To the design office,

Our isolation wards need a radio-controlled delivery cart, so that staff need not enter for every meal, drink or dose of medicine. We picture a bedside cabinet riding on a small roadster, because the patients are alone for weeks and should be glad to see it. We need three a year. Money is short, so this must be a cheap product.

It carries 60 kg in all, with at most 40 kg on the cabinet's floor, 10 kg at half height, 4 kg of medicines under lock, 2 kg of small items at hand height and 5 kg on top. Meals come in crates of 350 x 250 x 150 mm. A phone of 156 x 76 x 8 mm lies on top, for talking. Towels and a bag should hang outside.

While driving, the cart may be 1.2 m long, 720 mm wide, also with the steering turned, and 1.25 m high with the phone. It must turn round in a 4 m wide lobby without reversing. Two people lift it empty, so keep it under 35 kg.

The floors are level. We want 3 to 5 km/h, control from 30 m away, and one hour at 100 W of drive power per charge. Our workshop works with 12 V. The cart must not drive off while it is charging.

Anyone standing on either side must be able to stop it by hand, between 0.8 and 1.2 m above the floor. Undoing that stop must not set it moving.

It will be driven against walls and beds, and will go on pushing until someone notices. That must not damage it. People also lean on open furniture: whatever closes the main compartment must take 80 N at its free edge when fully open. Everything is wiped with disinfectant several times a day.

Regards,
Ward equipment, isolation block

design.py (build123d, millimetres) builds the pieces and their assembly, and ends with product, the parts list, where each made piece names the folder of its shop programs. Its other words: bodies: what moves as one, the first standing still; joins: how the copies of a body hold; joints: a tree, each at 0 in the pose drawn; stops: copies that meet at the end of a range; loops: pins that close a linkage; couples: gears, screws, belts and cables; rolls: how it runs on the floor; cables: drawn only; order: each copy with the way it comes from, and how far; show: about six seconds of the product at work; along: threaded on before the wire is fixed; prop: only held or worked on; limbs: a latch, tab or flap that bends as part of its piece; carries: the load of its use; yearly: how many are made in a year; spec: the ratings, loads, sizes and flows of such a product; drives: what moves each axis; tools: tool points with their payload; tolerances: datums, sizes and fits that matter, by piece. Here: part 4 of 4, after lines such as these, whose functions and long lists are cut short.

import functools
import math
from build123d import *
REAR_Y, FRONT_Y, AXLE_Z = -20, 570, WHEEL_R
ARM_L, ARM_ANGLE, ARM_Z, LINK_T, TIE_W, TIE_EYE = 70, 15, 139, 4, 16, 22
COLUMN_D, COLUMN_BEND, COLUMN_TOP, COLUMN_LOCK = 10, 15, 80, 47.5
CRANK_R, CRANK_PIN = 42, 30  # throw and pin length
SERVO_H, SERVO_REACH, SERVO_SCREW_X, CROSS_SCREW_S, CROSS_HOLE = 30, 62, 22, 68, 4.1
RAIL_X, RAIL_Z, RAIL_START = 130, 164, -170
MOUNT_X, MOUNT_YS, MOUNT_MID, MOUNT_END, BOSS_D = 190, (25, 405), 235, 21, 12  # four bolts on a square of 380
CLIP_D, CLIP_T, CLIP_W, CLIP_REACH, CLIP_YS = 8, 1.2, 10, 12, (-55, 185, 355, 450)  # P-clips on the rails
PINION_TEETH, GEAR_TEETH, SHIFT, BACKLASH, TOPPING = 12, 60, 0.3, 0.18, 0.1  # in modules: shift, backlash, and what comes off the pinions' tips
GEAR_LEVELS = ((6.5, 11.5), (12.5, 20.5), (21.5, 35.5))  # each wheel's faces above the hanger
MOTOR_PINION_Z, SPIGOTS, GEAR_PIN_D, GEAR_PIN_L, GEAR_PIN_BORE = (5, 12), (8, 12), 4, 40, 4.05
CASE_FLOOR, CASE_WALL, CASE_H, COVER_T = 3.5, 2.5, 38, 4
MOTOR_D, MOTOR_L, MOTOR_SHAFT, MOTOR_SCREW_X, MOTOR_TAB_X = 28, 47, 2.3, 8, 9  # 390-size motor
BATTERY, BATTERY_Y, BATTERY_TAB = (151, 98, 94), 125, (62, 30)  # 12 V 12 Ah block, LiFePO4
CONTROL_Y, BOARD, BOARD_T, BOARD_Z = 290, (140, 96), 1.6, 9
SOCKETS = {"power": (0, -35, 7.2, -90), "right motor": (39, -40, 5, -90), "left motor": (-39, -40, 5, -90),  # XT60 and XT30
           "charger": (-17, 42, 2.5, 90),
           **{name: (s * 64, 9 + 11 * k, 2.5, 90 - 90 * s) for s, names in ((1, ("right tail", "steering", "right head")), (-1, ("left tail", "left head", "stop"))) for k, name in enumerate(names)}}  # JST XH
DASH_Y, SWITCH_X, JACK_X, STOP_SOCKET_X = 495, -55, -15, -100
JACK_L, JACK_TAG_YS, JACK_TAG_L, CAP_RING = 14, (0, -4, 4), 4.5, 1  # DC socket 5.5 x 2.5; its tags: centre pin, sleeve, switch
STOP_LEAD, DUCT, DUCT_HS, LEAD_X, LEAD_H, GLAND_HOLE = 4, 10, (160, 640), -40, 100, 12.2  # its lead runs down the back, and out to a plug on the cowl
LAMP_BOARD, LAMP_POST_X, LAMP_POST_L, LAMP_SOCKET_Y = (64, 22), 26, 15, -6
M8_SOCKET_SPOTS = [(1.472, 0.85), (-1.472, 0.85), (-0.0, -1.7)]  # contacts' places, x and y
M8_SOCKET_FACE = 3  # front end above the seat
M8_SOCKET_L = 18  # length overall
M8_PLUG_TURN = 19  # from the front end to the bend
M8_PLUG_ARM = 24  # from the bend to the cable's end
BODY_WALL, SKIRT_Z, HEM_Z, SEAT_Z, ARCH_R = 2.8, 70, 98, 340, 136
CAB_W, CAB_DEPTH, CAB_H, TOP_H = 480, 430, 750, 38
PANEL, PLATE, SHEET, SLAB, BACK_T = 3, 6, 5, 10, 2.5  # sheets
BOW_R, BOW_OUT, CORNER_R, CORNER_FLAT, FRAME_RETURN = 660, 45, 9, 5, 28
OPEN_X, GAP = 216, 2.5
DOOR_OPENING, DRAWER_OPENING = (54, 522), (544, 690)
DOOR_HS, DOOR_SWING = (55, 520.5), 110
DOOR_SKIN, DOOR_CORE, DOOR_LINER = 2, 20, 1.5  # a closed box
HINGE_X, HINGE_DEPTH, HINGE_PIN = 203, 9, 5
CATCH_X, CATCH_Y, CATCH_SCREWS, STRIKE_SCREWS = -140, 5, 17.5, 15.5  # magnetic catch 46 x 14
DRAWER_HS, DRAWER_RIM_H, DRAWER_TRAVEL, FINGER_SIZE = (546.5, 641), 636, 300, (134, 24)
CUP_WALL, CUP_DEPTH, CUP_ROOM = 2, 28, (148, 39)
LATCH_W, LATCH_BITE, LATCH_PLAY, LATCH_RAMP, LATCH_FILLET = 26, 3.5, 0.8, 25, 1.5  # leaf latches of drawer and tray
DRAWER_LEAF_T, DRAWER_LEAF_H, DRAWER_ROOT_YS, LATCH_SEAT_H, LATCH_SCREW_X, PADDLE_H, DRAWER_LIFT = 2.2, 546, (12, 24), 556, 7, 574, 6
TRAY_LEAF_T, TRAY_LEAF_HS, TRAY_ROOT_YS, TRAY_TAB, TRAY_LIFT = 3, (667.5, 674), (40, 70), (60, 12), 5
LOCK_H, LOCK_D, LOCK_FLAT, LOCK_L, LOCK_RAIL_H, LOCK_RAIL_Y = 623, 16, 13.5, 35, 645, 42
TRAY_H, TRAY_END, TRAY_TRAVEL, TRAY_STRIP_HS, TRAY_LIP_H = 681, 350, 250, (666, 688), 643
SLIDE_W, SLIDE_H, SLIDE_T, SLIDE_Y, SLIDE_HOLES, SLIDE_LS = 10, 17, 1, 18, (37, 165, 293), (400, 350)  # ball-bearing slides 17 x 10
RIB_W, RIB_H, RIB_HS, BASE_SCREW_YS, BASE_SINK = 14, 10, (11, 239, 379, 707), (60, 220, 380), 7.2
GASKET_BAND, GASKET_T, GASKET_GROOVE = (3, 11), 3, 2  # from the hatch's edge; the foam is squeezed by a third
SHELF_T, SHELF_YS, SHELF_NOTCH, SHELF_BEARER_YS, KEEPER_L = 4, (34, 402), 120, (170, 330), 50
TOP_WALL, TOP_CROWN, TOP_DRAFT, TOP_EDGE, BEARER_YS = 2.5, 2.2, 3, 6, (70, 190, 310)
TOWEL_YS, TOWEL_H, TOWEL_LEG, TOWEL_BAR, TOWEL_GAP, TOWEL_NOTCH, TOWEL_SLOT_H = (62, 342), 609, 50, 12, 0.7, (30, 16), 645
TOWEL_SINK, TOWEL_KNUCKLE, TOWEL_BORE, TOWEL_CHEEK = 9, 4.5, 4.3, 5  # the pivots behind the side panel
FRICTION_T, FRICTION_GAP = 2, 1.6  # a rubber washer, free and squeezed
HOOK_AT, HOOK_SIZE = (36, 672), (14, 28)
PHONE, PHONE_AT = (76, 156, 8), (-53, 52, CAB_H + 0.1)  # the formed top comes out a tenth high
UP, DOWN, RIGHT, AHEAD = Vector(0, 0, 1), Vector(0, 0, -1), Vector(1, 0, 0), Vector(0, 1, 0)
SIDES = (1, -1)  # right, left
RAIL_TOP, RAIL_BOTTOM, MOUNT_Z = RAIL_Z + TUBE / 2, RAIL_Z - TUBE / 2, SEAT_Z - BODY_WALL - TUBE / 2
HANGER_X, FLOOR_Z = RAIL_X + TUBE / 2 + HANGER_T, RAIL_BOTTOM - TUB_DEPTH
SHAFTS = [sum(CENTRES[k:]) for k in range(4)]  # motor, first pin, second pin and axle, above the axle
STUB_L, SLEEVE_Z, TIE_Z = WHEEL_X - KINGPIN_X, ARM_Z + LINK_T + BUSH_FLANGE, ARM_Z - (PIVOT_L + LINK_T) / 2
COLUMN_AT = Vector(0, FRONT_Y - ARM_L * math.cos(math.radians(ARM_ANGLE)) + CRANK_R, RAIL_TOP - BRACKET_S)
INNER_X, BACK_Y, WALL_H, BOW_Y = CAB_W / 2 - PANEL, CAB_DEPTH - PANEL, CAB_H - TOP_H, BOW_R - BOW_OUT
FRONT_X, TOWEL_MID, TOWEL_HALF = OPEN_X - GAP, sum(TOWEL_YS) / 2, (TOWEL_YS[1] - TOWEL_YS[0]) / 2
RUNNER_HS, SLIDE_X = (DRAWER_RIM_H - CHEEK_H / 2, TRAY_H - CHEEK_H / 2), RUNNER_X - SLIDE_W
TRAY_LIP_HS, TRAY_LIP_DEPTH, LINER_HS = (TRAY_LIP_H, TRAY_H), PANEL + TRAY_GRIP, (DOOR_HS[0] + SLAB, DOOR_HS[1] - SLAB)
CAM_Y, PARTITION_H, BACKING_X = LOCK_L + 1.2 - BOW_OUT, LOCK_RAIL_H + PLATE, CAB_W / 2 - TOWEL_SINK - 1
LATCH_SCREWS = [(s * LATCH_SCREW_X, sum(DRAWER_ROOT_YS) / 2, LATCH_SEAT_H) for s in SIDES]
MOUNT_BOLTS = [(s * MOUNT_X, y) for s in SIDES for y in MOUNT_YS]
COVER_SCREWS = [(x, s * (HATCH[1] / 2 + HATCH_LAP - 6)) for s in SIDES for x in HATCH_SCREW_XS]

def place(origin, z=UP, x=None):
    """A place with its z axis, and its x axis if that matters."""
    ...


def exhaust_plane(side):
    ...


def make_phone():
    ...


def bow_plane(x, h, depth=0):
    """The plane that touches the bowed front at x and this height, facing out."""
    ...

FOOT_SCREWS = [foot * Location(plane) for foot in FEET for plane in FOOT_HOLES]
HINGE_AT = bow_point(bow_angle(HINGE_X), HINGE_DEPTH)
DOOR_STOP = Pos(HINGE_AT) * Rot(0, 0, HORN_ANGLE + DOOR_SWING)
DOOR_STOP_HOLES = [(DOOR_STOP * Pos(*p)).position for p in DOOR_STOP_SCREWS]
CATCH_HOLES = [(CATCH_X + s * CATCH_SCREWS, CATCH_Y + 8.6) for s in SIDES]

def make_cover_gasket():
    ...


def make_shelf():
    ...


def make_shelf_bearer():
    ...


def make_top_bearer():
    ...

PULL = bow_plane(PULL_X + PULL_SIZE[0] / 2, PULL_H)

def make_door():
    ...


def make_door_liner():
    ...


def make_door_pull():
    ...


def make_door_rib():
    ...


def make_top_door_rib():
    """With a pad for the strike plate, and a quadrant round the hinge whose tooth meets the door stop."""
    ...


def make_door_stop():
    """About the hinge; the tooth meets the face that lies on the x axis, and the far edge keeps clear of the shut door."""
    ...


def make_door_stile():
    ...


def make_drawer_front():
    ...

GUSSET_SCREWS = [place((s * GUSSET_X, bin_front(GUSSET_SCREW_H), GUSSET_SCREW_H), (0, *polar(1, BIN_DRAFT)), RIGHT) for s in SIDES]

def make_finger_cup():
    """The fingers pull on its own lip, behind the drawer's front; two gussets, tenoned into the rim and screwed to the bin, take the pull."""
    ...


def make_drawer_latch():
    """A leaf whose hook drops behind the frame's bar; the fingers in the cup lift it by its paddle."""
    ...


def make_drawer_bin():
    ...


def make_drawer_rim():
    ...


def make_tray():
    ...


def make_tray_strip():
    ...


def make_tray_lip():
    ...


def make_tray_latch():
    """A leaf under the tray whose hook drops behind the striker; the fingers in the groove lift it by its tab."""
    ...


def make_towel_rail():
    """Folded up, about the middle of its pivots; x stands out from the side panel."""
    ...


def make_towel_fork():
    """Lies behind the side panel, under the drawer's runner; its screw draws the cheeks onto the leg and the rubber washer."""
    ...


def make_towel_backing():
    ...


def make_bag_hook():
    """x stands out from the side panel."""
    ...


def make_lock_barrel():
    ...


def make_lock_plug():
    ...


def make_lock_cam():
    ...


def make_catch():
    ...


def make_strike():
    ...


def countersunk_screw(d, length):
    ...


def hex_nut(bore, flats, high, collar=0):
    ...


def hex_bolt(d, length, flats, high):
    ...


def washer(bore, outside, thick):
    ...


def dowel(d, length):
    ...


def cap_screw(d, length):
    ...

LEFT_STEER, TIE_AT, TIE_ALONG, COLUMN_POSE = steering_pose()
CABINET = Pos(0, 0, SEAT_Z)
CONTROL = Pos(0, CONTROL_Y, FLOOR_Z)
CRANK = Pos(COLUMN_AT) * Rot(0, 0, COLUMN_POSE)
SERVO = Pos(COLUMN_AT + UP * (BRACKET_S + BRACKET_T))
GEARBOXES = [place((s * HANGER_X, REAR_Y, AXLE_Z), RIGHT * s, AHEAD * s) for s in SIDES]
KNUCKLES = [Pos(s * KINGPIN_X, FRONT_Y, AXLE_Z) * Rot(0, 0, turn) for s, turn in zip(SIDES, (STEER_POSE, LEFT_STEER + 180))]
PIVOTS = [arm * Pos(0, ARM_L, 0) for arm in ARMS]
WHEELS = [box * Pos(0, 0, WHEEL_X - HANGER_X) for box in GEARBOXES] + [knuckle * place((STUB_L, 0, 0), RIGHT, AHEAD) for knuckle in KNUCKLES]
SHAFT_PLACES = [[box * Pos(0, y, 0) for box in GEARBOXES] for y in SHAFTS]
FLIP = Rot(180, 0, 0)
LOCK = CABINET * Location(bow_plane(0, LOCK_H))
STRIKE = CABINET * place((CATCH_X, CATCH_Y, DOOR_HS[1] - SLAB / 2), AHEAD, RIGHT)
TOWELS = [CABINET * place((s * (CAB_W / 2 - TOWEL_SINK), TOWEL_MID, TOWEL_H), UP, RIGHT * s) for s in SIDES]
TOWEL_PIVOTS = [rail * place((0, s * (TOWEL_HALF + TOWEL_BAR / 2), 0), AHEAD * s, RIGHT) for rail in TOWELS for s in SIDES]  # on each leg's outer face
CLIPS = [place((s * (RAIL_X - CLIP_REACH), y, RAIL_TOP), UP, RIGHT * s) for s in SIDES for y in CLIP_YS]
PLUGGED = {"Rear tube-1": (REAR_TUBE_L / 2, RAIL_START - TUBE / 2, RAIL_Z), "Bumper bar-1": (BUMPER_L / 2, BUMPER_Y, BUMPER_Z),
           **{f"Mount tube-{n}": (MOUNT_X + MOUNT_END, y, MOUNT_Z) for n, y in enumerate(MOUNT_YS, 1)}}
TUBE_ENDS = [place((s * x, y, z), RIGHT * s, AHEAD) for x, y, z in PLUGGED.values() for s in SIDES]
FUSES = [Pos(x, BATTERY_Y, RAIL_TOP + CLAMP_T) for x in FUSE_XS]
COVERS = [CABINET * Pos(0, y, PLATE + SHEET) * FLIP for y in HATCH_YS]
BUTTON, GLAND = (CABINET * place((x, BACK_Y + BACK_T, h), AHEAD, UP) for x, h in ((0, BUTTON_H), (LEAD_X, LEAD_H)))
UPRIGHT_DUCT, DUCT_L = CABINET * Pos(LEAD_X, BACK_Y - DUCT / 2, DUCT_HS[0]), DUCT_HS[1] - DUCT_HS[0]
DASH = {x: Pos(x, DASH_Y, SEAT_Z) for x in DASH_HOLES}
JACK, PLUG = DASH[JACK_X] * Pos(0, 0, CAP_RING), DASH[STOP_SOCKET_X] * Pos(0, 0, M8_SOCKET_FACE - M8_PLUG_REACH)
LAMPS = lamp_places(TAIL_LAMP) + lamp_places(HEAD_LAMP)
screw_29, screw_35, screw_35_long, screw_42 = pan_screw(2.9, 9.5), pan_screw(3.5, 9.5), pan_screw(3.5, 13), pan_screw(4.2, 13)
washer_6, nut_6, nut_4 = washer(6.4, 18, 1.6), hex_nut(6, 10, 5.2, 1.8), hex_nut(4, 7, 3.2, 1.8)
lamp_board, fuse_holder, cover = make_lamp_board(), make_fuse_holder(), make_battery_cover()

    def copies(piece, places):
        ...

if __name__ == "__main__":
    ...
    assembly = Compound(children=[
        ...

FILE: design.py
        *copies(make_top_bearer(), [CABINET * place((0, y, WALL_H), -AHEAD, RIGHT) for y in BEARER_YS]),  # Top bearer
        CABINET * Pos(0, 0, RIB_HS[1] + RIB_H / 2) * make_shelf(),  # Shelf-1
        *copies(make_shelf_bearer(), [CABINET * place((0, y, RIB_HS[1] + RIB_H / 2), AHEAD, RIGHT) for y in SHELF_BEARER_YS]),  # Shelf bearer
        COVERS[0] * cover,  # Battery cover-1
        COVERS[1] * cover,  # Controller cover-1
        *copies(make_cover_gasket(), [at * Pos(0, 0, SHEET - GASKET_GROOVE) for at in COVERS]),  # Cover gasket
        *copies(screw_35_long, [COVERS[0] * Pos(*p) * FLIP for p in COVER_SCREWS]),  # Battery cover screw
        *copies(screw_35_long, [COVERS[1] * Pos(*p) * FLIP for p in COVER_SCREWS]),  # Controller cover screw
        *copies(hex_bolt(6, 20, 10, 4), [CABINET * Pos(*p, PLATE + 1.6) for p in MOUNT_BOLTS]),  # Mount bolt
        *copies(washer_6, [CABINET * Pos(*p, PLATE) for p in MOUNT_BOLTS]),  # Mount washer

        CABINET * make_door(),  # Door-1
        CABINET * make_door_pull(),  # Door pull-1
        CABINET * make_door_liner(),  # Door liner-1
        CABINET * Pos(0, 0, DOOR_HS[0]) * make_door_rib(),  # Door rib-1
        CABINET * Pos(0, 0, LINER_HS[1]) * make_top_door_rib(),  # Top door rib-1
        *copies(make_door_stile(), [CABINET * Location(bow_plane(x, sum(DOOR_HS) / 2, DOOR_SKIN)) for x in (PLATE / 2 - FRONT_X, FRONT_X - PLATE / 2)]),  # Door stile
        *copies(dowel(HINGE_PIN, 16), [CABINET * Pos(HINGE_AT + UP * h) for h in (LINER_HS[0] - 16, LINER_HS[1] + 1.5)]),  # Hinge pin
        CABINET * Pos(HINGE_AT + UP * DOOR_OPENING[0]) * washer(5.3, 10, 1),  # Hinge washer-1
        CABINET * Pos(0, 0, DOOR_OPENING[1] - SLAB) * DOOR_STOP * make_door_stop(),  # Door stop-1
        *copies(screw_35_long, [CABINET * Pos(p + UP * (DOOR_OPENING[1] + PLATE)) for p in DOOR_STOP_HOLES]),  # Door stop screw
        STRIKE * make_strike(),  # Strike plate-1
        *copies(countersunk_screw(3, 12), [STRIKE * Pos(s * STRIKE_SCREWS, 0, 1.5) for s in SIDES]),  # Strike screw
        CABINET * place((CATCH_X, CATCH_Y + 1.2, DOOR_OPENING[1]), DOWN, -RIGHT) * make_catch(),  # Magnetic catch-1
        *copies(screw_29, [CABINET * Pos(*p, DOOR_OPENING[1] - 3) * FLIP for p in CATCH_HOLES]),  # Catch screw

        CABINET * make_drawer_front(),  # Drawer front-1
        CABINET * make_finger_cup(),  # Finger cup-1
        CABINET * make_drawer_latch(),  # Drawer latch-1
        *copies(screw_29, [CABINET * Pos(*p) * Pos(0, 0, CUP_WALL) for p in LATCH_SCREWS]),  # Latch screw
        *copies(screw_29, [CABINET * at for at in GUSSET_SCREWS]),  # Gusset screw
        CABINET * Pos(0, 0, DRAWER_RIM_H) * make_drawer_rim(),  # Drawer rim-1
        CABINET * Pos(0, 0, DRAWER_RIM_H) * make_drawer_bin(),  # Drawer bin-1
        LOCK * make_lock_barrel(),  # Lock barrel-1
        LOCK * make_lock_plug(),  # Lock plug-1
        LOCK * make_lock_cam(),  # Lock cam-1
        LOCK * Pos(0, 0, -PANEL - 0.1) * FLIP * hex_nut(LOCK_D, 19, 2.5),  # Lock nut-1
        CABINET * Pos(0, 0, TRAY_H) * make_tray(),  # Tray-1
        CABINET * make_tray_strip(),  # Tray strip-1
        CABINET * make_tray_lip(),  # Tray lip-1
        CABINET * make_tray_latch(),  # Tray latch-1
        *copies(make_towel_rail(), TOWELS),  # Towel rail
        *copies(make_towel_fork(), [rail * Pos(0, s * (TOWEL_HALF - FRICTION_GAP / 2), 0) for rail in TOWELS for s in SIDES]),  # Towel fork
        *copies(washer(TOWEL_BORE, 2 * TOWEL_KNUCKLE, FRICTION_T), [pivot * Pos(0, 0, -TOWEL_BAR - (FRICTION_GAP + FRICTION_T) / 2) for pivot in TOWEL_PIVOTS]),  # Towel friction washer
        *copies(cap_screw(4, 30), [pivot * Pos(0, 0, -TOWEL_BAR - FRICTION_GAP - TOWEL_CHEEK) * FLIP for pivot in TOWEL_PIVOTS]),  # Towel screw
        *copies(nut_4, [pivot * Pos(0, 0, TOWEL_CHEEK) for pivot in TOWEL_PIVOTS]),  # Towel nut
        *copies(make_towel_backing(), [CABINET * place((s * BACKING_X, TOWEL_MID, sum(RUNNER_HS) / 2), -RIGHT * s, AHEAD * s) for s in SIDES]),  # Towel backing
        *copies(make_bag_hook(), [CABINET * place((s * CAB_W / 2, *HOOK_AT), UP, RIGHT * s) for s in SIDES]),  # Bag hook
        CABINET * Pos(*PHONE_AT) * make_phone(),  # Phone-1
    ])


# ================================================================ product
def made(material, finish, *names):
    return {name: {"folder": name.lower().replace(" ", "_"), "material": material, "finish": finish} for name in names}


def standard(size, *names):
    return {name: {"bought": size} for name in names}


def unit(name, material, finish, grams, *threads):
    entry = {"bought": name, "material": material, "finish": finish, "grams": grams}
    return {**entry, "threads": list(threads)} if threads else entry


def thread(male, d, pitch, start, end):
    return {"male": male, "d": d, "pitch": pitch, "from": list(start), "to": list(end)}


def xyz(v):
    return [round(c, 4) for c in Vector(v)]


def spot(location, *point):
    return (location * Pos(*point)).position


def way(location, direction=UP):
    return spot(location, direction) - location.position


def named(name, *numbers):
    return [f"{name}-{n}" for n in numbers]


def batch(name, count, k=0):
    """The k-th set of so many copies."""
    return named(name, *range(k * count + 1, (k + 1) * count + 1))


def joined(how, one, *others):
    return [[other, one, how] for other in others]


def joint(name, kind, on, at, axis, **more):
    return {"name": name, "type": kind, "on": on, "moves": name, "at": xyz(at), "axis": xyz(axis), **more}


def put(copies, direction=UP, travel=40):
    return {"put": [copies] if isinstance(copies, str) else copies, "from": xyz(direction), "travel": travel}


def lift(copies, *moves):
    return {"put": [copies] if isinstance(copies, str) else copies, "path": [xyz(move) for move in moves]}


def group(name, first, *steps):
    return {"group": name, "steps": [{"put": [first]}, *steps]}


def leaf(name, root, h, lift):
    """A latch bends up ahead of the fillet at its root."""
    root -= LATCH_FILLET + 0.5
    return {"name": name.lower(), "of": f"{name}-1", "box": [[-OPEN_X, -BOW_OUT, h - 20], [OPEN_X, root, h + 40]], "at": xyz(spot(CABINET, 0, root, h)), "axis": xyz(-RIGHT), "range": [0, lift]}


def lead(d, colour, start, through, end):
    """One wire from terminal to terminal; each terminal is its point and the way that the wire leaves it."""
    points = [Vector(p) for p in (start[0], *through, end[0])]
    ways = [Vector(start[1]), *(((b - a).normalized() + (c - b).normalized()).normalized() for a, b, c in zip(points, points[1:], points[2:])), -Vector(end[1])]
    return {"d": d, "finish": f"{colour} plastic", "through": [["chassis", xyz(p), xyz(w)] for p, w in zip(points, ways)]}


def socket_pins(name):
    """A socket's two pins, each with the way that its wire leaves."""
    x, y, pitch, facing = SOCKETS[name]
    at = CONTROL * Pos(x, y, BOARD_Z + BOARD_T + 3) * Rot(0, 0, facing)
    return [(spot(at, 0, s * pitch / 2, 0), way(at, RIGHT)) for s in (-1, 1)]


def clear_of(pin):
    """Where a wire has left its plug."""
    return pin[0] + pin[1] * 30


def pair(d, socket, through, terminals):
    """A red and a black wire, side by side, from a socket of the controller."""
    return [lead(d, colour, pin, [clear_of(pin), *(Vector(p) + Vector(s, 0, s) * d / 2 for p in through)], terminal)
            for s, colour, pin, terminal in zip(SIDES, ("red", "black"), socket_pins(socket), terminals)]


def loom(route, side, dx, dz):
    """A route on this side of the car, for a wire that lies so far from the middle of its bundle."""
    return [(side * x + dx, y, z + dz) for x, y, z in route]


def through_clip(k):
    """Points on the axis of a clip, leading away from the controller."""
    return [(RAIL_X - CLIP_REACH, CLIP_YS[k] + math.copysign(1, CLIP_YS[k] - CONTROL_Y) * step, RAIL_TOP + CLIP_T + CLIP_D / 2) for step in (-20, -6, 6, 20)]


def through_duct(at, length):
    return [spot(at, 0, 0, z) for z in (-5, 10, length - 10, length + 5)]


HANDS, HATCHES = ("right", "left"), ("Battery", "Controller")
SIDE_PANELS, DOOR_RIBS = ["Right side panel-1", "Left side panel-1"], ["Door rib-1", "Top door rib-1"]
STEEL, PRINTED = "mild steel S235", "PA12"
DRIVE_MOTOR = "brushed DC motor 390, 12 V, 10500 rpm, 0.03 N m at 4 A rated, 0.11 N m at 14 A stalled, with thermal cut-out and suppressors"
GEARMOTOR = "steering gearmotor 12 V, 380 motor, spur gearbox 750:1, 8 rpm, 3.5 N m, slip clutch 5 N m"
ROCKER = "snap-in rocker switch, 23 round, for a 3 mm panel, on-off, 30 A 14 V DC"
STOP_BUTTON = "latching mushroom stop button, 22 round, 1 NC contact, 10 A 24 V DC"
CHARGE_JACK = "DC barrel socket, panel 5.5 x 2.5, M12, 24 V 5 A, with switch contact and tethered rubber cap"
STOP_SOCKET = "circular connector M8 A, 3 pins, panel, front mount, 60 V, 3 A"
STOP_PLUG = "circular cable plug M8 A, 3 pins, straight, 60 V, 3 A"
CABLE_GLAND = "cable gland M12 x 1.5, cable 3.5 to 7 mm, nylon, IP68"
CAM_LOCK = f"drawer cam lock M{LOCK_D} x {LOCK_L}, with a screw-on cam of 30"
DRAWER_SLIDE, TRAY_SLIDE = (f"ball-bearing drawer slide 17 x 10, {length} long, opens {travel}, 10 kg a pair, with end stops, release latch and a hold-in detent of 6 N"
                            for length, travel in zip(SLIDE_LS, (DRAWER_TRAVEL, TRAY_TRAVEL)))
MAIN_WIRE, MOTOR_WIRE, SIGNAL_WIRE = 3, 2.4, 1.3  # over the insulation: 2.5, 1.5 and 0.25 mm2
BATTERY_POLES = [(Vector(BATTERY_TAB[0], BATTERY_Y + s * BATTERY_TAB[1], FLOOR_Z + BATTERY[2] + 7), UP) for s in (-1, 1)]
FUSE_ENDS = [[(spot(fuse, -21, s * 7, 12), AHEAD * s) for s in (-1, 1)] for fuse in FUSES]
JACK_TAGS = [(spot(JACK, 0, y, -JACK_L - JACK_TAG_L), DOWN) for y in JACK_TAG_YS]
STOP_TAGS = [(spot(DASH[STOP_SOCKET_X], *p, M8_SOCKET_FACE - M8_SOCKET_L), DOWN) for p in M8_SOCKET_SPOTS[:2]]
REAR_ROUTE = [(108, 226, 170), *through_clip(1), (104, 142, 165), (102, 60, 165)]  # under the battery clamp
FRONT_ROUTE = [*through_clip(2), (109, MOUNT_YS[1], 183), *through_clip(3)]  # past the front post
RISER = [(104, 312, 125), (110, 318, 166)]  # from a socket at the controller's side up to the rail
STOP_LOOP = [*(spot(PLUG, *p) for p in ((0, 0, M8_PLUG_TURN + M8_PLUG_ARM), (0, 1, 60), (9, 12, 92), (32, 14, 108), (54, -6, 106))),  # slack, to draw the plug
             *(spot(GLAND, 0, 0, z) for z in (40, 24, 8, -8)), spot(GLAND, 6, 0, -23), spot(GLAND, 22, 0, -27), spot(GLAND, 42, 0, -11), *through_duct(UPRIGHT_DUCT, DUCT_L)[:-1]]
LEAD_END = spot(UPRIGHT_DUCT, 0, 0, DUCT_L + 6)  # where the sheath is stripped
SWITCH_TABS = [(spot(DASH[SWITCH_X], 0, s * 3.5, -25), DOWN) for s in SIDES]
POWER_PINS = socket_pins("power")
LAMP_PADS = [[(spot(lamp, s * SOCKETS["left tail"][2] / 2, LAMP_SOCKET_Y, 0), way(lamp, DOWN)) for s in SIDES] for lamp in LAMPS]
OUTSIDE_TRIM = [*(f"{hand} {name}-1" for name in ("tail lens", "head lens", "hoop socket", "door handle", "mirror foot") for hand in ("Right", "Left")), "Badge-1", "Grille-1", "Intake-1"]
INSIDE_TRIM = ["Right sill stay-1", "Left sill stay-1", "Plate recess-1", "Diffuser-1"]
TRIM_WAYS = [*map(way, LAMPS), UP, UP, RIGHT, -RIGHT, UP, UP, UP, AHEAD, AHEAD, -RIGHT, RIGHT, AHEAD, AHEAD]
WHEEL_NAMES = [f"{hand} {end} wheel" for end in ("rear", "front") for hand in HANDS]


def gearbox_steps(k):
    n, out = k + 1, way(GEARBOXES[k])
    return [*(group(f"{HANDS[k]} {stage.lower()} shaft", f"{stage} gear-{n}", put(f"{stage} pinion-{n}", out)) for stage in ("First", "Second")),
            {"group": f"{HANDS[k]} motor", "steps": [{"put": [f"Drive motor-{n}", f"Drive motor shaft-{n}"]}, put(f"Motor pinion-{n}", out)]},
            group(f"{HANDS[k]} gearbox", f"Gear case-{n}", put(f"@{HANDS[k]} motor", -out), put(batch("Motor screw", 2, k), out, 60),
                  put(batch("Gear pin", 2, k), out, 60), put(f"@{HANDS[k]} first shaft", out, 60), put(f"@{HANDS[k]} second shaft", out, 60),
                  put(f"Output gear-{n}", out, 60), put(f"Gear cover-{n}", out), put(batch("Gear cover screw", 4, k), out)),
            put(f"@{HANDS[k]} gearbox", out, 150), put(batch("Gearbox screw", 2, k), -out)]


def knuckle_steps(k):
    n = k + 1
    return [put(f"Kingpin bush-{2 * k + 1}"), put(f"Kingpin bush-{2 * k + 2}", DOWN),
            group(f"{HANDS[k]} knuckle", f"Stub axle-{n}", put(f"Stub collar-{n}", way(WHEELS[k + 2]), 90), put(f"Steering arm-{n}", UP, 90)),
            put(f"@{HANDS[k]} knuckle", DOWN, 120), put(f"Kingpin washer-{n}"), put(f"Kingpin nut-{n}")]


def wheel_steps(k):
    n, out = k + 1, way(WHEELS[k])
    return [group(WHEEL_NAMES[k], f"Wheel-{n}", put(f"Wheel bush-{2 * k + 1}", out), put(f"Wheel bush-{2 * k + 2}", -out), put(f"Wheel trim-{n}", out), put(batch("Trim screw", 3, k), -out, 80)),
            put(f"@{WHEEL_NAMES[k]}", out, 120), put(f"Wheel washer-{n}", out), put(f"Wheel nut-{n}", out), put(f"Hub cap-{n}", out)]


def wall_steps(k):
    n, out, ends = k + 1, RIGHT * SIDES[k], [(m + 1, way(TOWEL_PIVOTS[m])) for m in (2 * k, 2 * k + 1)]
    return [group(f"{HANDS[k]} towel rail", f"Towel rail-{n}", put(batch("Towel fork", 2, k), -out), put(batch("Towel friction washer", 2, k), out),
                  *(step for m, along in ends for step in (put(f"Towel screw-{m}", -along), put(f"Towel nut-{m}", along)))),
            group(f"{HANDS[k]} wall", SIDE_PANELS[k], put(f"@{HANDS[k]} towel rail", -out), put(batch("Side rib", 4, k) + batch("Shelf keeper", 2, k) + batch("Runner", 2, k), -out, 60),
                  put(f"Towel backing-{n}", -out, 60), put(f"Bag hook-{n}", out), put([f"Drawer slide-{n}", f"Tray slide-{n}"], -out),
                  put(batch("Runner screw", 3, k) + batch("Runner screw", 3, k + 2), -out))]


def slide_steps(name, k):
    """The cheeks and inner rails of the drawer (0) or the tray (1)."""
    return [put(batch("Slide cheek", 2, k), DOWN), *(step for m, s in enumerate(SIDES) for step in (
        put(f"{name} slide inner-{m + 1}", RIGHT * s), put(batch("Cheek screw", 3, 2 * k + m), RIGHT * s)))]


def slide_copies(name, k):
    return [*batch("Slide cheek", 2, k), *batch(f"{name} slide inner", 2), *batch("Cheek screw", 6, k)]


product = {
    "name": "Hospital delivery cart robot",
    "yearly": 3,
    "pieces": {
        **made(STEEL, "black paint", "Rail", "Rear tube", "Front beam", "Post", "Mount tube", "Mount boss", "Ledge tube", "Middle tube", "Hanger", "Axle collar", "Kingpin sleeve",
               "Bumper arm", "Bumper bar"),
        **made("aluminium 6061-T6", "black paint", "Battery clamp"),
        **made(STEEL, "zinc steel", "Column bracket", "Stop pin", "Stub axle", "Stub collar", "Steering arm", "Tie bar", "Steering column"),
        **made("alloy steel 42CrMo4", "zinc steel", "Rear axle"),
        **made("brass C360", "brass", "Motor pinion", "First pinion", "Second pinion", "Pivot bush"),
        **made("acetal (POM)", "white plastic", "First gear", "Second gear", "Output gear"),
        **made(PRINTED, "black plastic", "Gear case", "Gear cover", "Wheel", "Controller case", "Controller lid", "Diffuser", "Grille", "Intake", "Bag hook",
               "Drawer latch", "Tray latch", "Tray striker"),
        **made(PRINTED, "white plastic", "Wheel coupling", "Right sill stay", "Left sill stay", "Plate recess", "Right mirror foot", "Left mirror foot", "Towel fork"),
        **made(PRINTED, "#b4b2a6 paint", "Towel rail"),
        **made(PRINTED, "#45474a paint", "Wheel trim", "Hub cap", "Right hoop socket", "Left hoop socket"),
        **made(PRINTED, "#c4c6c8 paint", "Exhaust", "Badge", "Right door handle", "Left door handle"),
        **made(PRINTED, "#2f6fa8 paint", "Door pull"),
        **made(PRINTED, "#2c4a58 paint", "Finger cup"),
        **made("resin", "#c8202c plastic", "Right tail lens", "Left tail lens"),
        **made("resin", "clear", "Right head lens", "Left head lens"),
        **made("ABS", "white plastic", "Body"),
        **made("ABS", "black plastic", "Floor tub"),
        **made("ABS", "#b4b2a6 plastic", "Front frame", "Frame rib", "Lock rail", "Foot block", "Door stop", "Cabinet base", "Side rib", "Shelf keeper", "Runner", "Back panel",
               "Shelf", "Shelf bearer", "Top bearer", "Battery cover", "Towel backing", "Partition"),
        "Controller cover": {"folder": "battery_cover", "material": "ABS", "finish": "#b4b2a6 plastic"},
        **made("ABS", "#dfe2e8 plastic", "Right side panel", "Left side panel", "Door", "Door liner", "Door rib", "Top door rib", "Door stile", "Drawer front", "Drawer bin", "Slide cheek"),
        **made("ABS", "#b3bfc8 plastic", "Top"),
        **made("ABS", "#6f9cc9 plastic", "Tray", "Tray strip"),
        **made("ABS", "#4c6f86 plastic", "Tray lip", "Drawer rim"),
        **made("aluminium 6063-T6", "aluminium", "Corner strip", "Stiffener"),
        **made("foam", "black foam", "Battery pad", "Cover gasket", "Nose pad", "Tail pad"),
        **made("FR4", "green", "Controller board", "Tail lamp board", "Head lamp board"),
        **standard("TAPPING 2.9x9.5", "Board screw", "Lamp screw", "Exhaust screw", "Catch screw", "Runner screw", "Cheek screw", "Stiffener screw", "Latch screw", "Gusset screw"),
        **standard("TAPPING 2.9x13", "Lock rail screw"),
        **standard("TAPPING 3.5x9.5", "Controller screw"),
        **standard("TAPPING 3.5x13", "Gear cover screw", "Trim screw", "Strip screw", "Back screw", "Battery cover screw", "Controller cover screw", "Foot screw", "Door stop screw"),
        **standard("TAPPING 4.2x13", "Tub screw", "Clamp screw", "Clip screw", "Body screw", "Gearbox screw"),
        **standard("WOOD 3.5x16", "Base screw"),
        **standard("WOOD 3x12", "Strike screw"),
        # Machine screws and bolts that have no lock nut carry a nylon locking patch.
        **standard("ISO7045 M2.5x6", "Motor screw"),
        **standard("ISO7045 M4x6", "Fuse holder screw"),
        **standard("ISO7045 M4x12", "Gearmotor screw"),
        **standard("ISO7045 M4x25", "Cross screw"),
        **standard("ISO4762 M4x30", "Towel screw"),
        **standard("ISO4017 M6x12", "Bracket screw"),
        **standard("ISO4017 M6x20", "Pivot bolt", "Mount bolt"),
        **standard("ISO4026 M5x6", "Axle set screw"),
        **standard("ISO10511 M4", "Cross nut", "Towel nut"),
        **standard("ISO7040 M6", "Pivot nut"),
        **standard("ISO7040 M12", "Wheel nut", "Kingpin nut"),
        **standard("ISO7089 M12", "Wheel washer", "Kingpin washer"),
        **standard("ISO2338 4x40", "Gear pin"),
        **standard("NYLON M5", "Hinge washer"),
        **{name: unit("large or penny washer ISO7093 M6, 18 x 1.6, zinc steel", "steel", "zinc steel", 2.8) for name in ("Pivot washer", "Mount washer")},
        **{name: unit("flanged plain bush 12 x 14 x 15, flange 20, plastic", "plastic", "dark grey plastic", 1.1) for name in ("Wheel bush", "Kingpin bush")},
        # The grooves swell the hinge pin to 5.25 in the door's rib; it is drawn plain
        "Hinge pin": unit("grooved pin ISO 8745 5 x 16, half-length grooves, stainless", "stainless steel", "stainless steel", 2.4),
        "Towel friction washer": unit("rubber washer 4.3 x 9 x 2, EPDM 70 Shore A", "rubber EPDM", "black rubber", 0.12),
        "Tube plug": unit("tube end plug or cap, plug for tube 20 x 20 x 1-2", "polyethylene", "black plastic", 1.8),
        "Cable clip": unit("nylon P-clip 8 mm, 10 wide, M4, black", "pa6", "black plastic", 0.75),
        "Upright duct": unit(f"self-adhesive mini cable duct 10 x 10 with lid, PVC, {DUCT_L} long", "PVC", "white plastic", round(0.04 * DUCT_L)),
        "Charge jack": unit(CHARGE_JACK, "pa6, glass-filled", "black plastic", 2.6, thread(True, 12, 1, (0, 0, -JACK_L), (0, 0, -CAP_RING))),
        "Jack cap": unit(CHARGE_JACK, "rubber EPDM", "black rubber", 0.8),
        "Jack nut": unit(CHARGE_JACK, "brass, nickel-plated", "nickel", 2.1, thread(False, 12, 1, (0, 0, 0), (0, 0, 4.3))),
        "Stop socket": unit(STOP_SOCKET, "brass, nickel plated", "nickel", 5, thread(True, 10, 0.75, (0, 0, -12), (0, 0, 0)), thread(False, 8, 1, (0, 0, -4), (0, 0, 3))),
        "Stop socket insert": unit(STOP_SOCKET, "pa66", "black plastic", 0.7),
        "Stop socket contacts": unit(STOP_SOCKET, "brass, gold plated", "gold", 0.45),
        "Stop socket nut": unit(STOP_SOCKET, "brass, nickel plated", "nickel", 1, thread(False, 10, 0.75, (0, 0, -4.5), (0, 0, -2))),
        "Stop plug": unit(STOP_PLUG, "pa66", "black plastic", 3),
        "Stop plug ring": unit(STOP_PLUG, "brass, nickel plated", "nickel", 2.7, thread(True, 8, 1, (0, 0, 0), (0, 0, 6.5))),
        "Stop plug pins": unit(STOP_PLUG, "brass, gold plated", "gold", 0.23),
        "Cable gland": unit(CABLE_GLAND, "pa6", "light grey plastic", 2, thread(True, 12, 1.5, (0, 0, 1), (0, 0, -7))),
        "Gland seal": unit(CABLE_GLAND, "rubber", "black rubber", 0.6),
        "Gland dome nut": unit(CABLE_GLAND, "pa6", "light grey plastic", 1.3),
        "Gland nut": unit(CABLE_GLAND, "pa6", "light grey plastic", 1, thread(False, 12, 1.5, (0, 0, -2), (0, 0, -7))),
        "Drawer slide": unit(DRAWER_SLIDE, "steel", "zinc steel", 100),
        "Drawer slide inner": unit(DRAWER_SLIDE, "steel", "zinc steel", 75),
        "Tray slide": unit(TRAY_SLIDE, "steel", "zinc steel", 88),
        "Tray slide inner": unit(TRAY_SLIDE, "steel", "zinc steel", 66),
        "Column bush": unit("flanged plain bush 10 x 12 x 7, flange 18, plastic", "plastic", "dark grey plastic", 0.6),
        "Drive motor": unit(DRIVE_MOTOR, "steel", "zinc steel", 95, *(thread(False, 2.5, 0.45, (s * MOTOR_SCREW_X, 0, 0), (s * MOTOR_SCREW_X, 0, -3.5)) for s in SIDES)),
        "Drive motor shaft": unit(DRIVE_MOTOR, "steel", "steel", 0.7),
        "Steering gearmotor": unit(GEARMOTOR, "plastic", "black plastic", 240, *(thread(False, 4, 0.7, (s * SERVO_SCREW_X, 0, 0), (s * SERVO_SCREW_X, 0, 10)) for s in SIDES)),
        "Steering gearmotor output": unit(GEARMOTOR, "plastic", "white plastic", 15),
        "Battery": unit("LiFePO4 battery 12 V 12 Ah, 12 A for one hour, 151 x 98 x 94, with protection that allows 20 A, and 35 A for 5 s", "plastic", "black plastic", 1500),
        "Fuse holder": unit("blade fuse holder with 20 A fuse, 32 V", "plastic", "black plastic", 12),
        "Charge fuse holder": unit("blade fuse holder with 3 A fuse, 32 V", "plastic", "black plastic", 12),
        "Main switch": unit(ROCKER, "plastic", "black plastic", 6),
        "Main switch rocker": unit(ROCKER, "plastic", "red plastic", 2.5),
        "Stop button": unit(STOP_BUTTON, "plastic", "yellow plastic", 14, thread(True, 22, 1.5, (0, 0, -13), (0, 0, -0.5))),
        "Stop button head": unit(STOP_BUTTON, "plastic", "red plastic", 9),
        "Stop button nut": unit(STOP_BUTTON, "plastic", "black plastic", 4, thread(False, 22, 1.5, (0, 0, -6), (0, 0, 0))),
        "Stop button contacts": unit(STOP_BUTTON, "plastic", "black plastic", 17),
        "Lock barrel": unit(CAM_LOCK, "zinc", "chrome", 22, thread(True, LOCK_D, 1, (0, 0, -LOCK_L), (0, 0, -0.5))),
        "Lock plug": unit(CAM_LOCK, "zinc", "chrome", 21, thread(True, 5, 0.8, (0, 0, -LOCK_L - 5.7), (0, 0, -LOCK_L - 0.2))),
        "Lock cam": unit(CAM_LOCK, "steel", "zinc steel", 8, thread(False, 5, 0.8, (0, 0, -LOCK_L - 5.7), (0, 0, -LOCK_L - 0.2))),
        "Lock nut": unit(CAM_LOCK, "steel", "zinc steel", 2.2, thread(False, LOCK_D, 1, (0, 0, 0), (0, 0, 2.5))),
        "Magnetic catch": unit("magnetic catch 46 x 14, 1 kg", "plastic", "white plastic", 14),
        "Strike plate": unit("steel strike plate 40 x 12 x 1.2", "steel", "zinc steel", 4),
        "Phone": {**unit("smartphone 156 x 76 x 8", "glass", "#4a4f55 plastic", 190), "prop": True},
    },
    "bodies": {
        "chassis": ["Rail-1"],
        **{name: [f"Wheel-{k + 1}", f"Wheel trim-{k + 1}", f"Hub cap-{k + 1}", *batch("Wheel bush", 2, k), *batch("Trim screw", 3, k),
                  *([f"Wheel coupling-{k + 1}", f"Output gear-{k + 1}"] if k < 2 else [])] for k, name in enumerate(WHEEL_NAMES)},
        **{f"{hand} {stage.lower()} shaft": [f"{stage} gear-{k + 1}", f"{stage} pinion-{k + 1}"] for k, hand in enumerate(HANDS) for stage in ("First", "Second")},
        **{f"{hand} rotor": [f"Drive motor shaft-{k + 1}", f"Motor pinion-{k + 1}"] for k, hand in enumerate(HANDS)},
        **{f"{hand} knuckle": [*(f"{name}-{k + 1}" for name in ("Stub axle", "Stub collar", "Steering arm", "Kingpin washer", "Kingpin nut", "Pivot bush", "Pivot bolt", "Pivot washer", "Pivot nut")),
                               f"Wheel washer-{k + 3}", f"Wheel nut-{k + 3}"] for k, hand in enumerate(HANDS)},
        "tie bar": ["Tie bar-1"],
        "steering": ["Steering column-1", "Steering gearmotor output-1", "Cross screw-1", "Cross nut-1"],
        "door": ["Door-1", "Door liner-1", "Door pull-1", *DOOR_RIBS, *batch("Door stile", 2), *batch("Hinge pin", 2), "Strike plate-1", *batch("Strike screw", 2)],
        "drawer": ["Drawer front-1", "Finger cup-1", "Drawer rim-1", "Drawer bin-1", "Lock barrel-1", "Lock nut-1", "Drawer latch-1", *batch("Latch screw", 2), *batch("Gusset screw", 2), *slide_copies("Drawer", 0)],
        "lock": ["Lock plug-1", "Lock cam-1"],
        "tray": ["Tray-1", "Tray strip-1", "Tray lip-1", "Tray latch-1", *slide_copies("Tray", 1)],
        **{f"{hand} towel rail": [f"Towel rail-{k + 1}"] for k, hand in enumerate(HANDS)},
        "main switch": ["Main switch rocker-1"],
        "stop button": ["Stop button head-1"],
    },
    # "glue" is solvent cement between ABS pieces, methacrylate adhesive on nylon and resin, and its own backing on foam and duct
    # The frame is TIG welded.
    "joins": [
        *(weld for k in (0, 1) for weld in [
            *joined("weld", f"Rail-{k + 1}", "Rear tube-1", "Front beam-1", f"Hanger-{k + 1}", *batch("Post", 2, k)),
            *joined("weld", f"Mount tube-{k + 1}", *named("Post", k + 1, k + 3), *batch("Ledge tube", 2), *named("Mount boss", k + 1, k + 3)),
            *joined("weld", "Middle tube-1", f"Ledge tube-{k + 1}"),
            *joined("weld", f"Bumper arm-{k + 1}", "Front beam-1", "Bumper bar-1"),
            *joined("weld", f"Hanger-{k + 1}", f"Axle collar-{k + 1}"),
            *joined("weld", "Front beam-1", f"Kingpin sleeve-{k + 1}", f"Mount boss-{k + 5}"),
            *joined("weld", "Column bracket-1", f"Stop pin-{k + 1}"),
            *joined("weld", f"Stub axle-{k + 1}", f"Stub collar-{k + 1}", f"Steering arm-{k + 1}")]),
        *(fit for k in (0, 1) for fit in [
            *joined("press", f"Kingpin sleeve-{k + 1}", *batch("Kingpin bush", 2, k)),
            *joined("press", f"Drive motor shaft-{k + 1}", f"Motor pinion-{k + 1}"),
            *joined("press", f"First gear-{k + 1}", f"First pinion-{k + 1}"),
            *joined("press", f"Second gear-{k + 1}", f"Second pinion-{k + 1}"),
            *joined("press", DOOR_RIBS[k], f"Hinge pin-{k + 1}")]),
        *(fit for k in range(4) for fit in [*joined("press", f"Wheel-{k + 1}", *batch("Wheel bush", 2, k)), *joined("snap", f"Wheel trim-{k + 1}", f"Hub cap-{k + 1}")]),

        *(fit for k, name in enumerate(PLUGGED) for fit in joined("press", name, *batch("Tube plug", 2, k))),
        *joined("press", "Column bracket-1", "Column bush-1"),
        *joined("glue", "Battery clamp-1", "Battery pad-1"),
        *joined("glue", "Body-1", *OUTSIDE_TRIM, *INSIDE_TRIM, "Nose pad-1"),
        *joined("glue", "Diffuser-1", "Tail pad-1"),
        *joined("snap", "Body-1", "Main switch-1"),
        *joined("glue", "Stop socket insert-1", "Stop socket-1", "Stop socket contacts-1"),  # potted, as sold
        *joined("glue", "Front frame-1", *batch("Frame rib", 2), "Lock rail-1", "Cabinet base-1", *SIDE_PANELS, "Top-1"),
        *joined("glue", "Cabinet base-1", *batch("Foot block", 2)),
        *joined("glue", "Frame rib-2", "Door stop-1"),
        *joined("glue", "Battery cover-1", "Cover gasket-1"),
        *joined("glue", "Controller cover-1", "Cover gasket-2"),
        *joined("glue", "Back panel-1", "Upright duct-1"),
        *joined("glue", "Lock rail-1", "Tray striker-1"),
        *joined("glue", "Partition-1", "Lock rail-1", *batch("Towel backing", 2)),
        *(bond for k in (0, 1) for bond in joined("glue", SIDE_PANELS[k], *batch("Side rib", 4, k), *batch("Shelf keeper", 2, k), *batch("Runner", 2, k), *batch("Towel fork", 2, k),
                                                  f"Bag hook-{k + 1}", *batch("Frame rib", 2), "Lock rail-1", "Cabinet base-1", "Top-1")),
        *(bond for k in (0, 1) for bond in joined("glue", f"Towel backing-{k + 1}", *batch("Runner", 2, k))),
        *joined("glue", "Top-1", *batch("Top bearer", 3)),
        *joined("glue", "Shelf-1", *batch("Shelf bearer", 2)),
        *[["Shelf-1", rib, "rests"] for rib in named("Side rib", 2, 6)],
        *joined("glue", "Door-1", "Door pull-1", *DOOR_RIBS, *batch("Door stile", 2)),
        *joined("glue", "Door liner-1", *DOOR_RIBS, *batch("Door stile", 2)),
        *joined("glue", "Drawer front-1", "Finger cup-1", "Drawer rim-1"),
        *joined("glue", "Drawer rim-1", "Drawer bin-1", *batch("Slide cheek", 2)),
        *joined("glue", "Finger cup-1", "Drawer rim-1", "Drawer bin-1"),
        *joined("glue", "Tray-1", "Tray lip-1", "Tray strip-1", "Tray latch-1", *batch("Slide cheek", 2, 1)),
        *joined("rests", "Top-1", "Phone-1"),
    ],
    "joints": [
        *(joint(f"{hand} rear wheel", "hinge", "chassis", WHEELS[k].position, -RIGHT) for k, hand in enumerate(HANDS)),
        *(joint(f"{hand} {name}", "hinge", "chassis", SHAFT_PLACES[n][k].position, -RIGHT) for k, hand in enumerate(HANDS) for n, name in enumerate(("rotor", "first shaft", "second shaft"))),
        joint("steering", "hinge", "chassis", COLUMN_AT, UP, range=[round(s * COLUMN_LOCK - COLUMN_POSE, 2) for s in (-1, 1)]),
        *(joint(f"{hand} knuckle", "hinge", "chassis", KNUCKLES[k].position, UP) for k, hand in enumerate(HANDS)),
        joint("tie bar", "hinge", "right knuckle", PIVOTS[0].position, UP),
        *(joint(f"{hand} front wheel", "hinge", f"{hand} knuckle", WHEELS[k + 2].position, way(WHEELS[k + 2]) * -SIDES[k]) for k, hand in enumerate(HANDS)),
        joint("door", "hinge", "chassis", spot(CABINET, HINGE_AT + UP * DOOR_HS[0]), UP, range=[0, DOOR_SWING], holds_by=["Magnetic catch-1", "Strike plate-1"]),
        joint("drawer", "slide", "chassis", spot(CABINET, 0, 0, RUNNER_HS[0]), -AHEAD, range=[0, DRAWER_TRAVEL], after={"drawer latch": DRAWER_LIFT}, holds_by=["Drawer latch-1", "Front frame-1"]),
        joint("lock", "hinge", "drawer", LOCK.position, way(LOCK), range=[0, 90], holds_by=["Lock plug-1", "Lock barrel-1"]),
        joint("tray", "slide", "chassis", spot(CABINET, 0, 0, RUNNER_HS[1]), -AHEAD, range=[0, TRAY_TRAVEL], after={"tray latch": TRAY_LIFT}, holds_by=["Tray latch-1", "Tray striker-1"]),
        *(joint(f"{hand} towel rail", "hinge", "chassis", TOWELS[k].position, AHEAD * SIDES[k], range=[0, 90],
                holds_by=[f"Towel friction washer-{2 * k + 1}", f"Towel rail-{k + 1}"]) for k, hand in enumerate(HANDS)),
        joint("main switch", "hinge", "chassis", DASH[SWITCH_X].position, -RIGHT, range=[0, 20], holds_by=["Main switch rocker-1", "Main switch-1"]),
        joint("stop button", "slide", "chassis", BUTTON.position, -AHEAD, range=[0, 5], holds_by=["Stop button head-1", "Stop button-1"]),
    ],
    "limbs": [leaf("Drawer latch", DRAWER_ROOT_YS[0], DRAWER_LEAF_H + DRAWER_LEAF_T / 2, DRAWER_LIFT), leaf("Tray latch", TRAY_ROOT_YS[0], TRAY_LEAF_HS[1] + TRAY_LEAF_T / 2, TRAY_LIFT)],
    "stops": [
        *({"joint": "steering", "at": round(s * COLUMN_LOCK - COLUMN_POSE, 2), "between": ["Steering column-1", f"Stop pin-{k + 1}"]} for k, s in enumerate(SIDES)),
        *({"joint": name.lower(), "at": 0, "between": [f"{name} slide inner-1", f"{name} slide-1"]} for name in ("Drawer", "Tray")),
        *({"joint": f"{hand} towel rail", "at": at, "between": [f"Towel rail-{k + 1}", other]} for k, hand in enumerate(HANDS) for at, other in ((0, f"Runner-{2 * k + 1}"), (90, SIDE_PANELS[k]))),
        {"joint": "door", "at": 0, "between": ["Strike plate-1", "Magnetic catch-1"]},
        {"joint": "door", "at": DOOR_SWING, "between": ["Top door rib-1", "Door stop-1"]},
    ],
    "loops": [
        {"between": ["tie bar", "left knuckle"], "at": xyz(PIVOTS[1].position), "axis": xyz(UP)},
        {"between": ["tie bar", "steering"], "type": "slot", "at": xyz(spot(CRANK, 0, -CRANK_R, TIE_Z + LINK_T / 2 - COLUMN_AT.Z)), "axis": xyz(UP), "along": xyz(UP.cross(TIE_ALONG))},
    ],
    "couples": [
        {"follows": f"{hand} {follows}", "drive": f"{hand} {drive}", "ratio": -GEAR_TEETH / PINION_TEETH, "between": [f"{small}-{k + 1}", f"{large}-{k + 1}"]}
        for k, hand in enumerate(HANDS) for follows, drive, small, large in (
            ("second shaft", "rear wheel", "Second pinion", "Output gear"), ("first shaft", "second shaft", "First pinion", "Second gear"), ("rotor", "first shaft", "Motor pinion", "First gear"))
    ],
    # At each rear wheel: the motor's torque, times 125, times 0.8 for the three gear stages.
    "drives": [
        *({"joint": f"{hand} rear wheel", "by": [f"Drive motor-{k + 1}", f"Drive motor shaft-{k + 1}"], "rated": 3, "peak": 11, "speed": 500} for k, hand in enumerate(HANDS)),
        {"joint": "steering", "by": ["Steering gearmotor-1", "Steering gearmotor output-1"], "rated": 3.5, "peak": 5, "speed": 48},
    ],
    "tools": [{"on": "Cabinet base-1", "at": [0, CAB_DEPTH / 2, SEAT_Z + PLATE], "payload_kg": 60}],
    "rolls": {"along": xyz(AHEAD), "wheels": [[name, f"Wheel-{k + 1}"] for k, name in enumerate(WHEEL_NAMES)], "driven_by": "right rear wheel"},
    # 12 V: battery, 12 Ah, through the 20 A fuse and the 30 A main switch to the controller's XT60 socket; 2.5 mm2.
    #   8.3 A at rated load, which the battery gives for an hour; 30 A with both motors stalled.
    # Charging, 1.5 A: the jack's centre pin has its own 3 A fuse to the battery; its sleeve and its switch tag go to an XH socket of the
    #   controller. The holding relay's transistor returns through that switch, so a plug in the jack drops the relay as the stop button does.
    # 12 V, fused: a 2.6 A resettable fuse on the controller feeds the four lamp boards, 20 mA each, and the stop button; 0.25 mm2.
    #   The button's two-core lead leaves the cabinet by a gland and ends in an M8 plug on the cowl; with that plug drawn, the cart stands.
    # 12 V, guarded: through the stop button's closed contact and a relay that holds itself; feeds the four reversing relays' coils
    #   and the steering bridge; 2.2 A. The processor reads it.
    # 3.3 V: the controller's regulator, 60 mA, for the processor and the 2.4 GHz receiver.
    # Drive motors, 4 A rated and 14 A stalled each: each has a half bridge of two MOSFETs with a gate driver for the speed, which brakes
    #   too, a shunt with an amplifier that reports its current, and a pair of 16 A reversing relays; XT30 sockets, 1.5 mm2.
    # Steering gearmotor, limited to 2 A: DRV8871 bridge; XH socket.
    # With the stop button pressed the relays drop, which cuts off and shorts the drive motors, and the steering has no supply.
    #   Releasing it starts nothing: the holding relay pulls in only as the main switch is turned on.
    # The firmware waits for the handset's neutral at power-on, ramps the speed, brakes when the handset falls silent or the battery is
    #   under 10.5 V, and ends a steering stroke after 2 s. It stops and brakes when a motor takes over 10 A for 2 s or over its rated 4 A for 20 s,
    #   and in creep, at 30% of 12 V, over 3 A for 2 s. It never gives the motors more than 12 V.
    "cables": [
        lead(MAIN_WIRE, "red", BATTERY_POLES[0], [(48, 86, 204), (12, 92, 196)], FUSE_ENDS[0][0]),
        lead(MAIN_WIRE, "red", FUSE_ENDS[0][1], [(-8, 165, 192), (-96, 300, 182), *loom(FRONT_ROUTE, -1, 2.4, 0.4), (-100, 512, 205), (SWITCH_X - 1, DASH_Y + 12, 275)], SWITCH_TABS[0]),
        lead(MAIN_WIRE, "red", SWITCH_TABS[1], [(SWITCH_X - 5, DASH_Y + 2, 275), (-104, 510, 203), *loom(FRONT_ROUTE, -1, -0.4, -2.4)[::-1], (-96, 290, 170), (-30, 214, 140), (-6, 206, 110), clear_of(POWER_PINS[0])], POWER_PINS[0]),
        lead(MAIN_WIRE, "black", BATTERY_POLES[1], [(52, 170, 204), (22, 196, 170), (6, 206, 110), clear_of(POWER_PINS[1])], POWER_PINS[1]),
        lead(MAIN_WIRE, "red", BATTERY_POLES[0], [(46, 78, 210), (-38, 88, 198)], FUSE_ENDS[1][0]),
        lead(SIGNAL_WIRE, "red", FUSE_ENDS[1][1], [(-40, 175, 200), (96, 300, 182), *loom(FRONT_ROUTE, 1, -0.4, -2.4), (94, 494, 205), (JACK_X + 3, DASH_Y, 285)], JACK_TAGS[0]),
        *pair(SIGNAL_WIRE, "charger", [(20, 374, 112), (76, 340, 140), *loom([(104, 314, 164), *FRONT_ROUTE], 1, 2.2, 0), (98, 496, 205), (JACK_X + 7, DASH_Y, 282)], JACK_TAGS[:0:-1]),
        *(wire for k, s in enumerate(SIDES) for wire in pair(MOTOR_WIRE, f"{HANDS[k]} motor", loom([(52, 208, 116), (84, 236, 152), *REAR_ROUTE, (70, 14, 200), (64, -16, 230)], s, 1, -1),
                                                             [(spot(SHAFT_PLACES[0][k], t * MOTOR_TAB_X, 0, -MOTOR_L - 5), RIGHT * -s) for t in SIDES])),
        *pair(SIGNAL_WIRE, "steering", loom([*RISER, *FRONT_ROUTE, (90, 530, 215), (16, 596, 285)], 1, -0.5, 0.5), [(spot(SERVO, s * MOTOR_TAB_X, SERVO_REACH, SERVO_H + 43), UP) for s in SIDES]),
        *pair(SIGNAL_WIRE, "stop", [*loom([*RISER, *FRONT_ROUTE], -1, -0.5, 0.5), (-110, DASH_Y - 4, 205), (STOP_SOCKET_X, DASH_Y, 285)], STOP_TAGS),
        lead(STOP_LEAD, "grey", (spot(PLUG, 0, 0, M8_PLUG_TURN + M8_PLUG_ARM - 12), UP), STOP_LOOP, (LEAD_END, DOWN)),
        *(lead(SIGNAL_WIRE, "red", (LEAD_END + RIGHT * s * SIGNAL_WIRE / 2, UP), [spot(BUTTON, -13, LEAD_X + s, -13), *[spot(BUTTON, -13, 0, -26)] * (s > 0), spot(BUTTON, -5, s * 32, -34)],
               (spot(BUTTON, 0, s * 19, -38), RIGHT * s)) for s in SIDES),
        *(wire for k, s in enumerate(SIDES) for wire in pair(SIGNAL_WIRE, f"{HANDS[k]} tail", loom([(104, 284, 112), *REAR_ROUTE, (108, 0, 178), *through_clip(0), (124, -112, 215)], s, -1.6, 1.6), LAMP_PADS[k])),
        *(wire for k, s in enumerate(SIDES) for wire in pair(SIGNAL_WIRE, f"{HANDS[k]} head", loom([*RISER, *FRONT_ROUTE, (116, FRONT_Y, 184), (125, 670, 205)], s, -1.6, 1.6), LAMP_PADS[k + 2])),
    ],
    "order": [
        {"put": ["Rail-1"]}, put("Rear tube-1", -AHEAD), put("Rail-2", -RIGHT), put("Front beam-1", AHEAD), put(batch("Bumper arm", 2), AHEAD), put("Bumper bar-1", AHEAD), put(batch("Post", 4)), put(batch("Mount tube", 2)),
        put(batch("Ledge tube", 2)), put("Middle tube-1"), put(batch("Mount boss", 6), DOWN), put(batch("Kingpin sleeve", 2), UP, 60),
        *(step for k, s in enumerate(SIDES) for step in (put(f"Hanger-{k + 1}", RIGHT * s, 80), put(f"Axle collar-{k + 1}", DOWN))),
        *(put(f"Tube plug-{n}", way(end)) for n, end in enumerate(TUBE_ENDS, 1)), put(batch("Cable clip", len(CLIPS))), put(batch("Clip screw", len(CLIPS))),
        put("Rear axle-1", RIGHT, 560), put(batch("Axle set screw", 2), DOWN, 60), *gearbox_steps(0), *gearbox_steps(1),
        *knuckle_steps(0), *knuckle_steps(1),
        group("steering unit", "Column bracket-1", put(batch("Stop pin", 2), UP), put("Column bush-1", DOWN), put(["Steering gearmotor-1", "Steering gearmotor output-1"], UP),
              put(batch("Gearmotor screw", 2), DOWN, 20), put("Steering column-1", DOWN, 62), put("Cross screw-1", way(CRANK, RIGHT), 60), put("Cross nut-1", -way(CRANK, RIGHT))),
        put("@steering unit", UP, 220), put(batch("Bracket screw", 2), UP, 180),
        put("Tie bar-1", DOWN, 80), put(batch("Pivot bush", 2), DOWN), put(batch("Pivot bolt", 2)), put(batch("Pivot washer", 2), DOWN), put(batch("Pivot nut", 2), DOWN),
        *wheel_steps(2), *wheel_steps(3),
        group("controller", "Controller case-1", put("Controller board-1"), put(batch("Board screw", 4)), put("Controller lid-1"), put(batch("Controller screw", 2))),
        group("floor", "Floor tub-1", put("@controller", UP, 100), put(batch("Controller screw", 2, 1), DOWN)),
        put("@floor", DOWN, 100), put(named("Tub screw", 1, 2, 3, 5, 6, 7), DOWN, 100),
        put("Wheel coupling-1", RIGHT, 120), put("Wheel coupling-2", -RIGHT, 120), *wheel_steps(0), *wheel_steps(1),
        put("Battery-1", UP, 280), group("battery clamp", "Battery clamp-1", put("Battery pad-1", DOWN), put(["Fuse holder-1", "Charge fuse holder-1"]), put(batch("Fuse holder screw", 2))),
        put("@battery clamp", UP, 180), put(batch("Clamp screw", 2), UP, 180),
        group("diffuser", "Diffuser-1", *(step for k, s in enumerate(SIDES) for step in (put(f"Exhaust-{k + 1}", exhaust_plane(s).z_dir), put(batch("Exhaust screw", 2, k), -exhaust_plane(s).z_dir))),
              put("Tail pad-1", AHEAD)),
        group("car body", "Body-1", *(put(trim.replace("Diffuser-1", "@diffuser"), out) for trim, out in zip(OUTSIDE_TRIM + INSIDE_TRIM, TRIM_WAYS)),
              *(step for k, lamp in enumerate(LAMPS) for step in (put(f"{('Tail', 'Head')[k // 2]} lamp board-{k % 2 + 1}", -way(lamp)), put(batch("Lamp screw", 2, k), -way(lamp)))),
              put(["Main switch-1", "Main switch rocker-1"]), put(["Charge jack-1", "Jack cap-1"]), put("Jack nut-1", DOWN),
              put(["Stop socket-1", "Stop socket insert-1", "Stop socket contacts-1"]), put("Stop socket nut-1", DOWN), lift("Nose pad-1", -AHEAD * 40, DOWN * 80)),
        put("@car body", UP, 300), put(batch("Body screw", 4)), put(named("Tub screw", 4, 8), DOWN, 100),
        *wall_steps(0), *wall_steps(1),
        group("lock rail", "Lock rail-1", put("Stiffener-1"), put(batch("Lock rail screw", 4), DOWN), put("Tray striker-1")),
        group("door", "Door-1", put("Door pull-1", -PULL.z_dir), put(DOOR_RIBS, AHEAD, 90), put(batch("Door stile", 2), AHEAD, 60), put("Door liner-1", AHEAD, 110),
              put("Strike plate-1", AHEAD), put(batch("Strike screw", 2), AHEAD)),
        group("front", "Front frame-1", put(batch("Frame rib", 2), AHEAD, 90), put("Hinge washer-1", AHEAD), put("@door", AHEAD, 110), put("Hinge pin-1", DOWN, 70), put("Hinge pin-2"),
              put("Door stop-1", AHEAD, 70), put(batch("Door stop screw", 2)), put("Magnetic catch-1", AHEAD), put(batch("Catch screw", 2), DOWN), put("@lock rail", AHEAD, 90),
              put(batch("Foot block", 2), AHEAD, 70), *(put(f"Foot screw-{n}", way(at)) for n, at in enumerate(FOOT_SCREWS, 1))),
        group("shelf", "Shelf-1", put(batch("Shelf bearer", 2), DOWN)),
        group("finger cup", "Finger cup-1", put("Drawer latch-1", DOWN, 50), put(batch("Latch screw", 2), UP, 100)),
        group("drawer front", "Drawer front-1", put("@finger cup", AHEAD), put(["Lock barrel-1", "Lock plug-1"], -AHEAD, 60), put("Lock nut-1", AHEAD, 90), put("Lock cam-1", AHEAD, 60)),
        group("drawer", "Drawer rim-1", put("Drawer bin-1", DOWN), *slide_steps("Drawer", 0), lift("@drawer front", DOWN * 8, -AHEAD * 80),
              put(batch("Gusset screw", 2), way(GUSSET_SCREWS[0]))),
        group("tray", "Tray-1", *slide_steps("Tray", 1), put("Tray latch-1", DOWN), put("Tray lip-1", DOWN), put("Tray strip-1", -AHEAD)),
        group("top", "Top-1", put(batch("Top bearer", 3), DOWN)),
        *(group(f"{name.lower()} cover", f"{name} cover-1", put(f"Cover gasket-{n}", DOWN)) for n, name in enumerate(HATCHES, 1)),
        group("back", "Back panel-1", put("Stiffener-2", -AHEAD), put(batch("Stiffener screw", 4), AHEAD), put(["Stop button-1", "Stop button head-1"], AHEAD), put("Stop button nut-1", -AHEAD),
              put("Stop button contacts-1", -AHEAD), put(["Cable gland-1", "Gland seal-1", "Gland dome nut-1"], AHEAD), put("Gland nut-1", -AHEAD), put("Upright duct-1", -AHEAD)),
        group("cabinet", "Cabinet base-1", put("@front"), put("@right wall", AHEAD, CAB_DEPTH), put("@left wall", AHEAD, CAB_DEPTH), put(batch("Base screw", 6), DOWN),
              *(put(what, UP, CAB_H) for name in HATCHES for what in (f"@{name.lower()} cover", batch(f"{name} cover screw", 6))), put("@shelf", AHEAD, CAB_DEPTH), put("Partition-1", AHEAD, CAB_DEPTH),
              put("@drawer", -AHEAD, CAB_DEPTH + BOW_OUT), put("@tray", -AHEAD, CAB_DEPTH),
              put(batch("Corner strip", 2), AHEAD), *(lift(batch("Strip screw", 3, k), RIGHT * -s * 40, AHEAD * 40) for k, s in enumerate(SIDES)), put("@top")),
        put("@cabinet"), *(lift(named(name, k + 1, k + 3), UP * 80, AHEAD * CAB_DEPTH) for name in ("Mount washer", "Mount bolt") for k in (0, 1)),
        lift("@back", AHEAD * 50, UP * CAB_H), put(batch("Back screw", 8), AHEAD), put(["Stop plug-1", "Stop plug ring-1", "Stop plug pins-1"]), put("Phone-1"),
    ],
    "show": [
        {"light": True, "seconds": 0.3},
        {"move": {"steering": round(-COLUMN_POSE, 2)}, "seconds": 0.7},
        {"move": {"right rear wheel": 240, "left rear wheel": 240}, "seconds": 1.6},
        {"move": {"steering": round(-COLUMN_LOCK - COLUMN_POSE, 2), "tray latch": TRAY_LIFT, "drawer latch": DRAWER_LIFT}, "seconds": 0.7},
        {"move": {"door": 100, "tray": 200}, "seconds": 1.2},
        {"move": {"door": 0, "tray": 0, "drawer": 260}, "seconds": 1.2},
        {"move": {"drawer": 0, "steering": 0, "tray latch": 0}, "seconds": 0.9},
        {"move": {"drawer latch": 0}, "seconds": 0.2},
    ],
    "carries": [{"on": ["Cabinet base-1"], "newtons": 400}, {"on": ["Shelf-1"], "newtons": 100}, {"on": ["Drawer bin-1"], "newtons": 40}, {"on": ["Tray-1"], "newtons": 20}, {"on": ["Top-1"], "newtons": 50}],
    "spec": {"size": [1085, None, SEAT_Z + CAB_H + PHONE[2]], "grams": 25000, "volts": 12, "watts": 100, "run_hours": 1,
             "loads": [{"joint": "door", "newtons": 80}]},
    # The motor's seat and both pin seats are reamed in one jig.
    "tolerances": {"Gear case": {"datums": [[0, SHAFTS[2] / 2, 0], [0, SHAFTS[1], GEAR_LEVELS[0][0] - 2]],
                                 "features": [{"at": [0, SHAFTS[0], CASE_FLOOR / 2], "size": "H7", "position": 0.1},
                                              {"at": [0, SHAFTS[2], GEAR_LEVELS[1][0] - 2], "d": GEAR_PIN_BORE, "position": 0.1}]}},
}
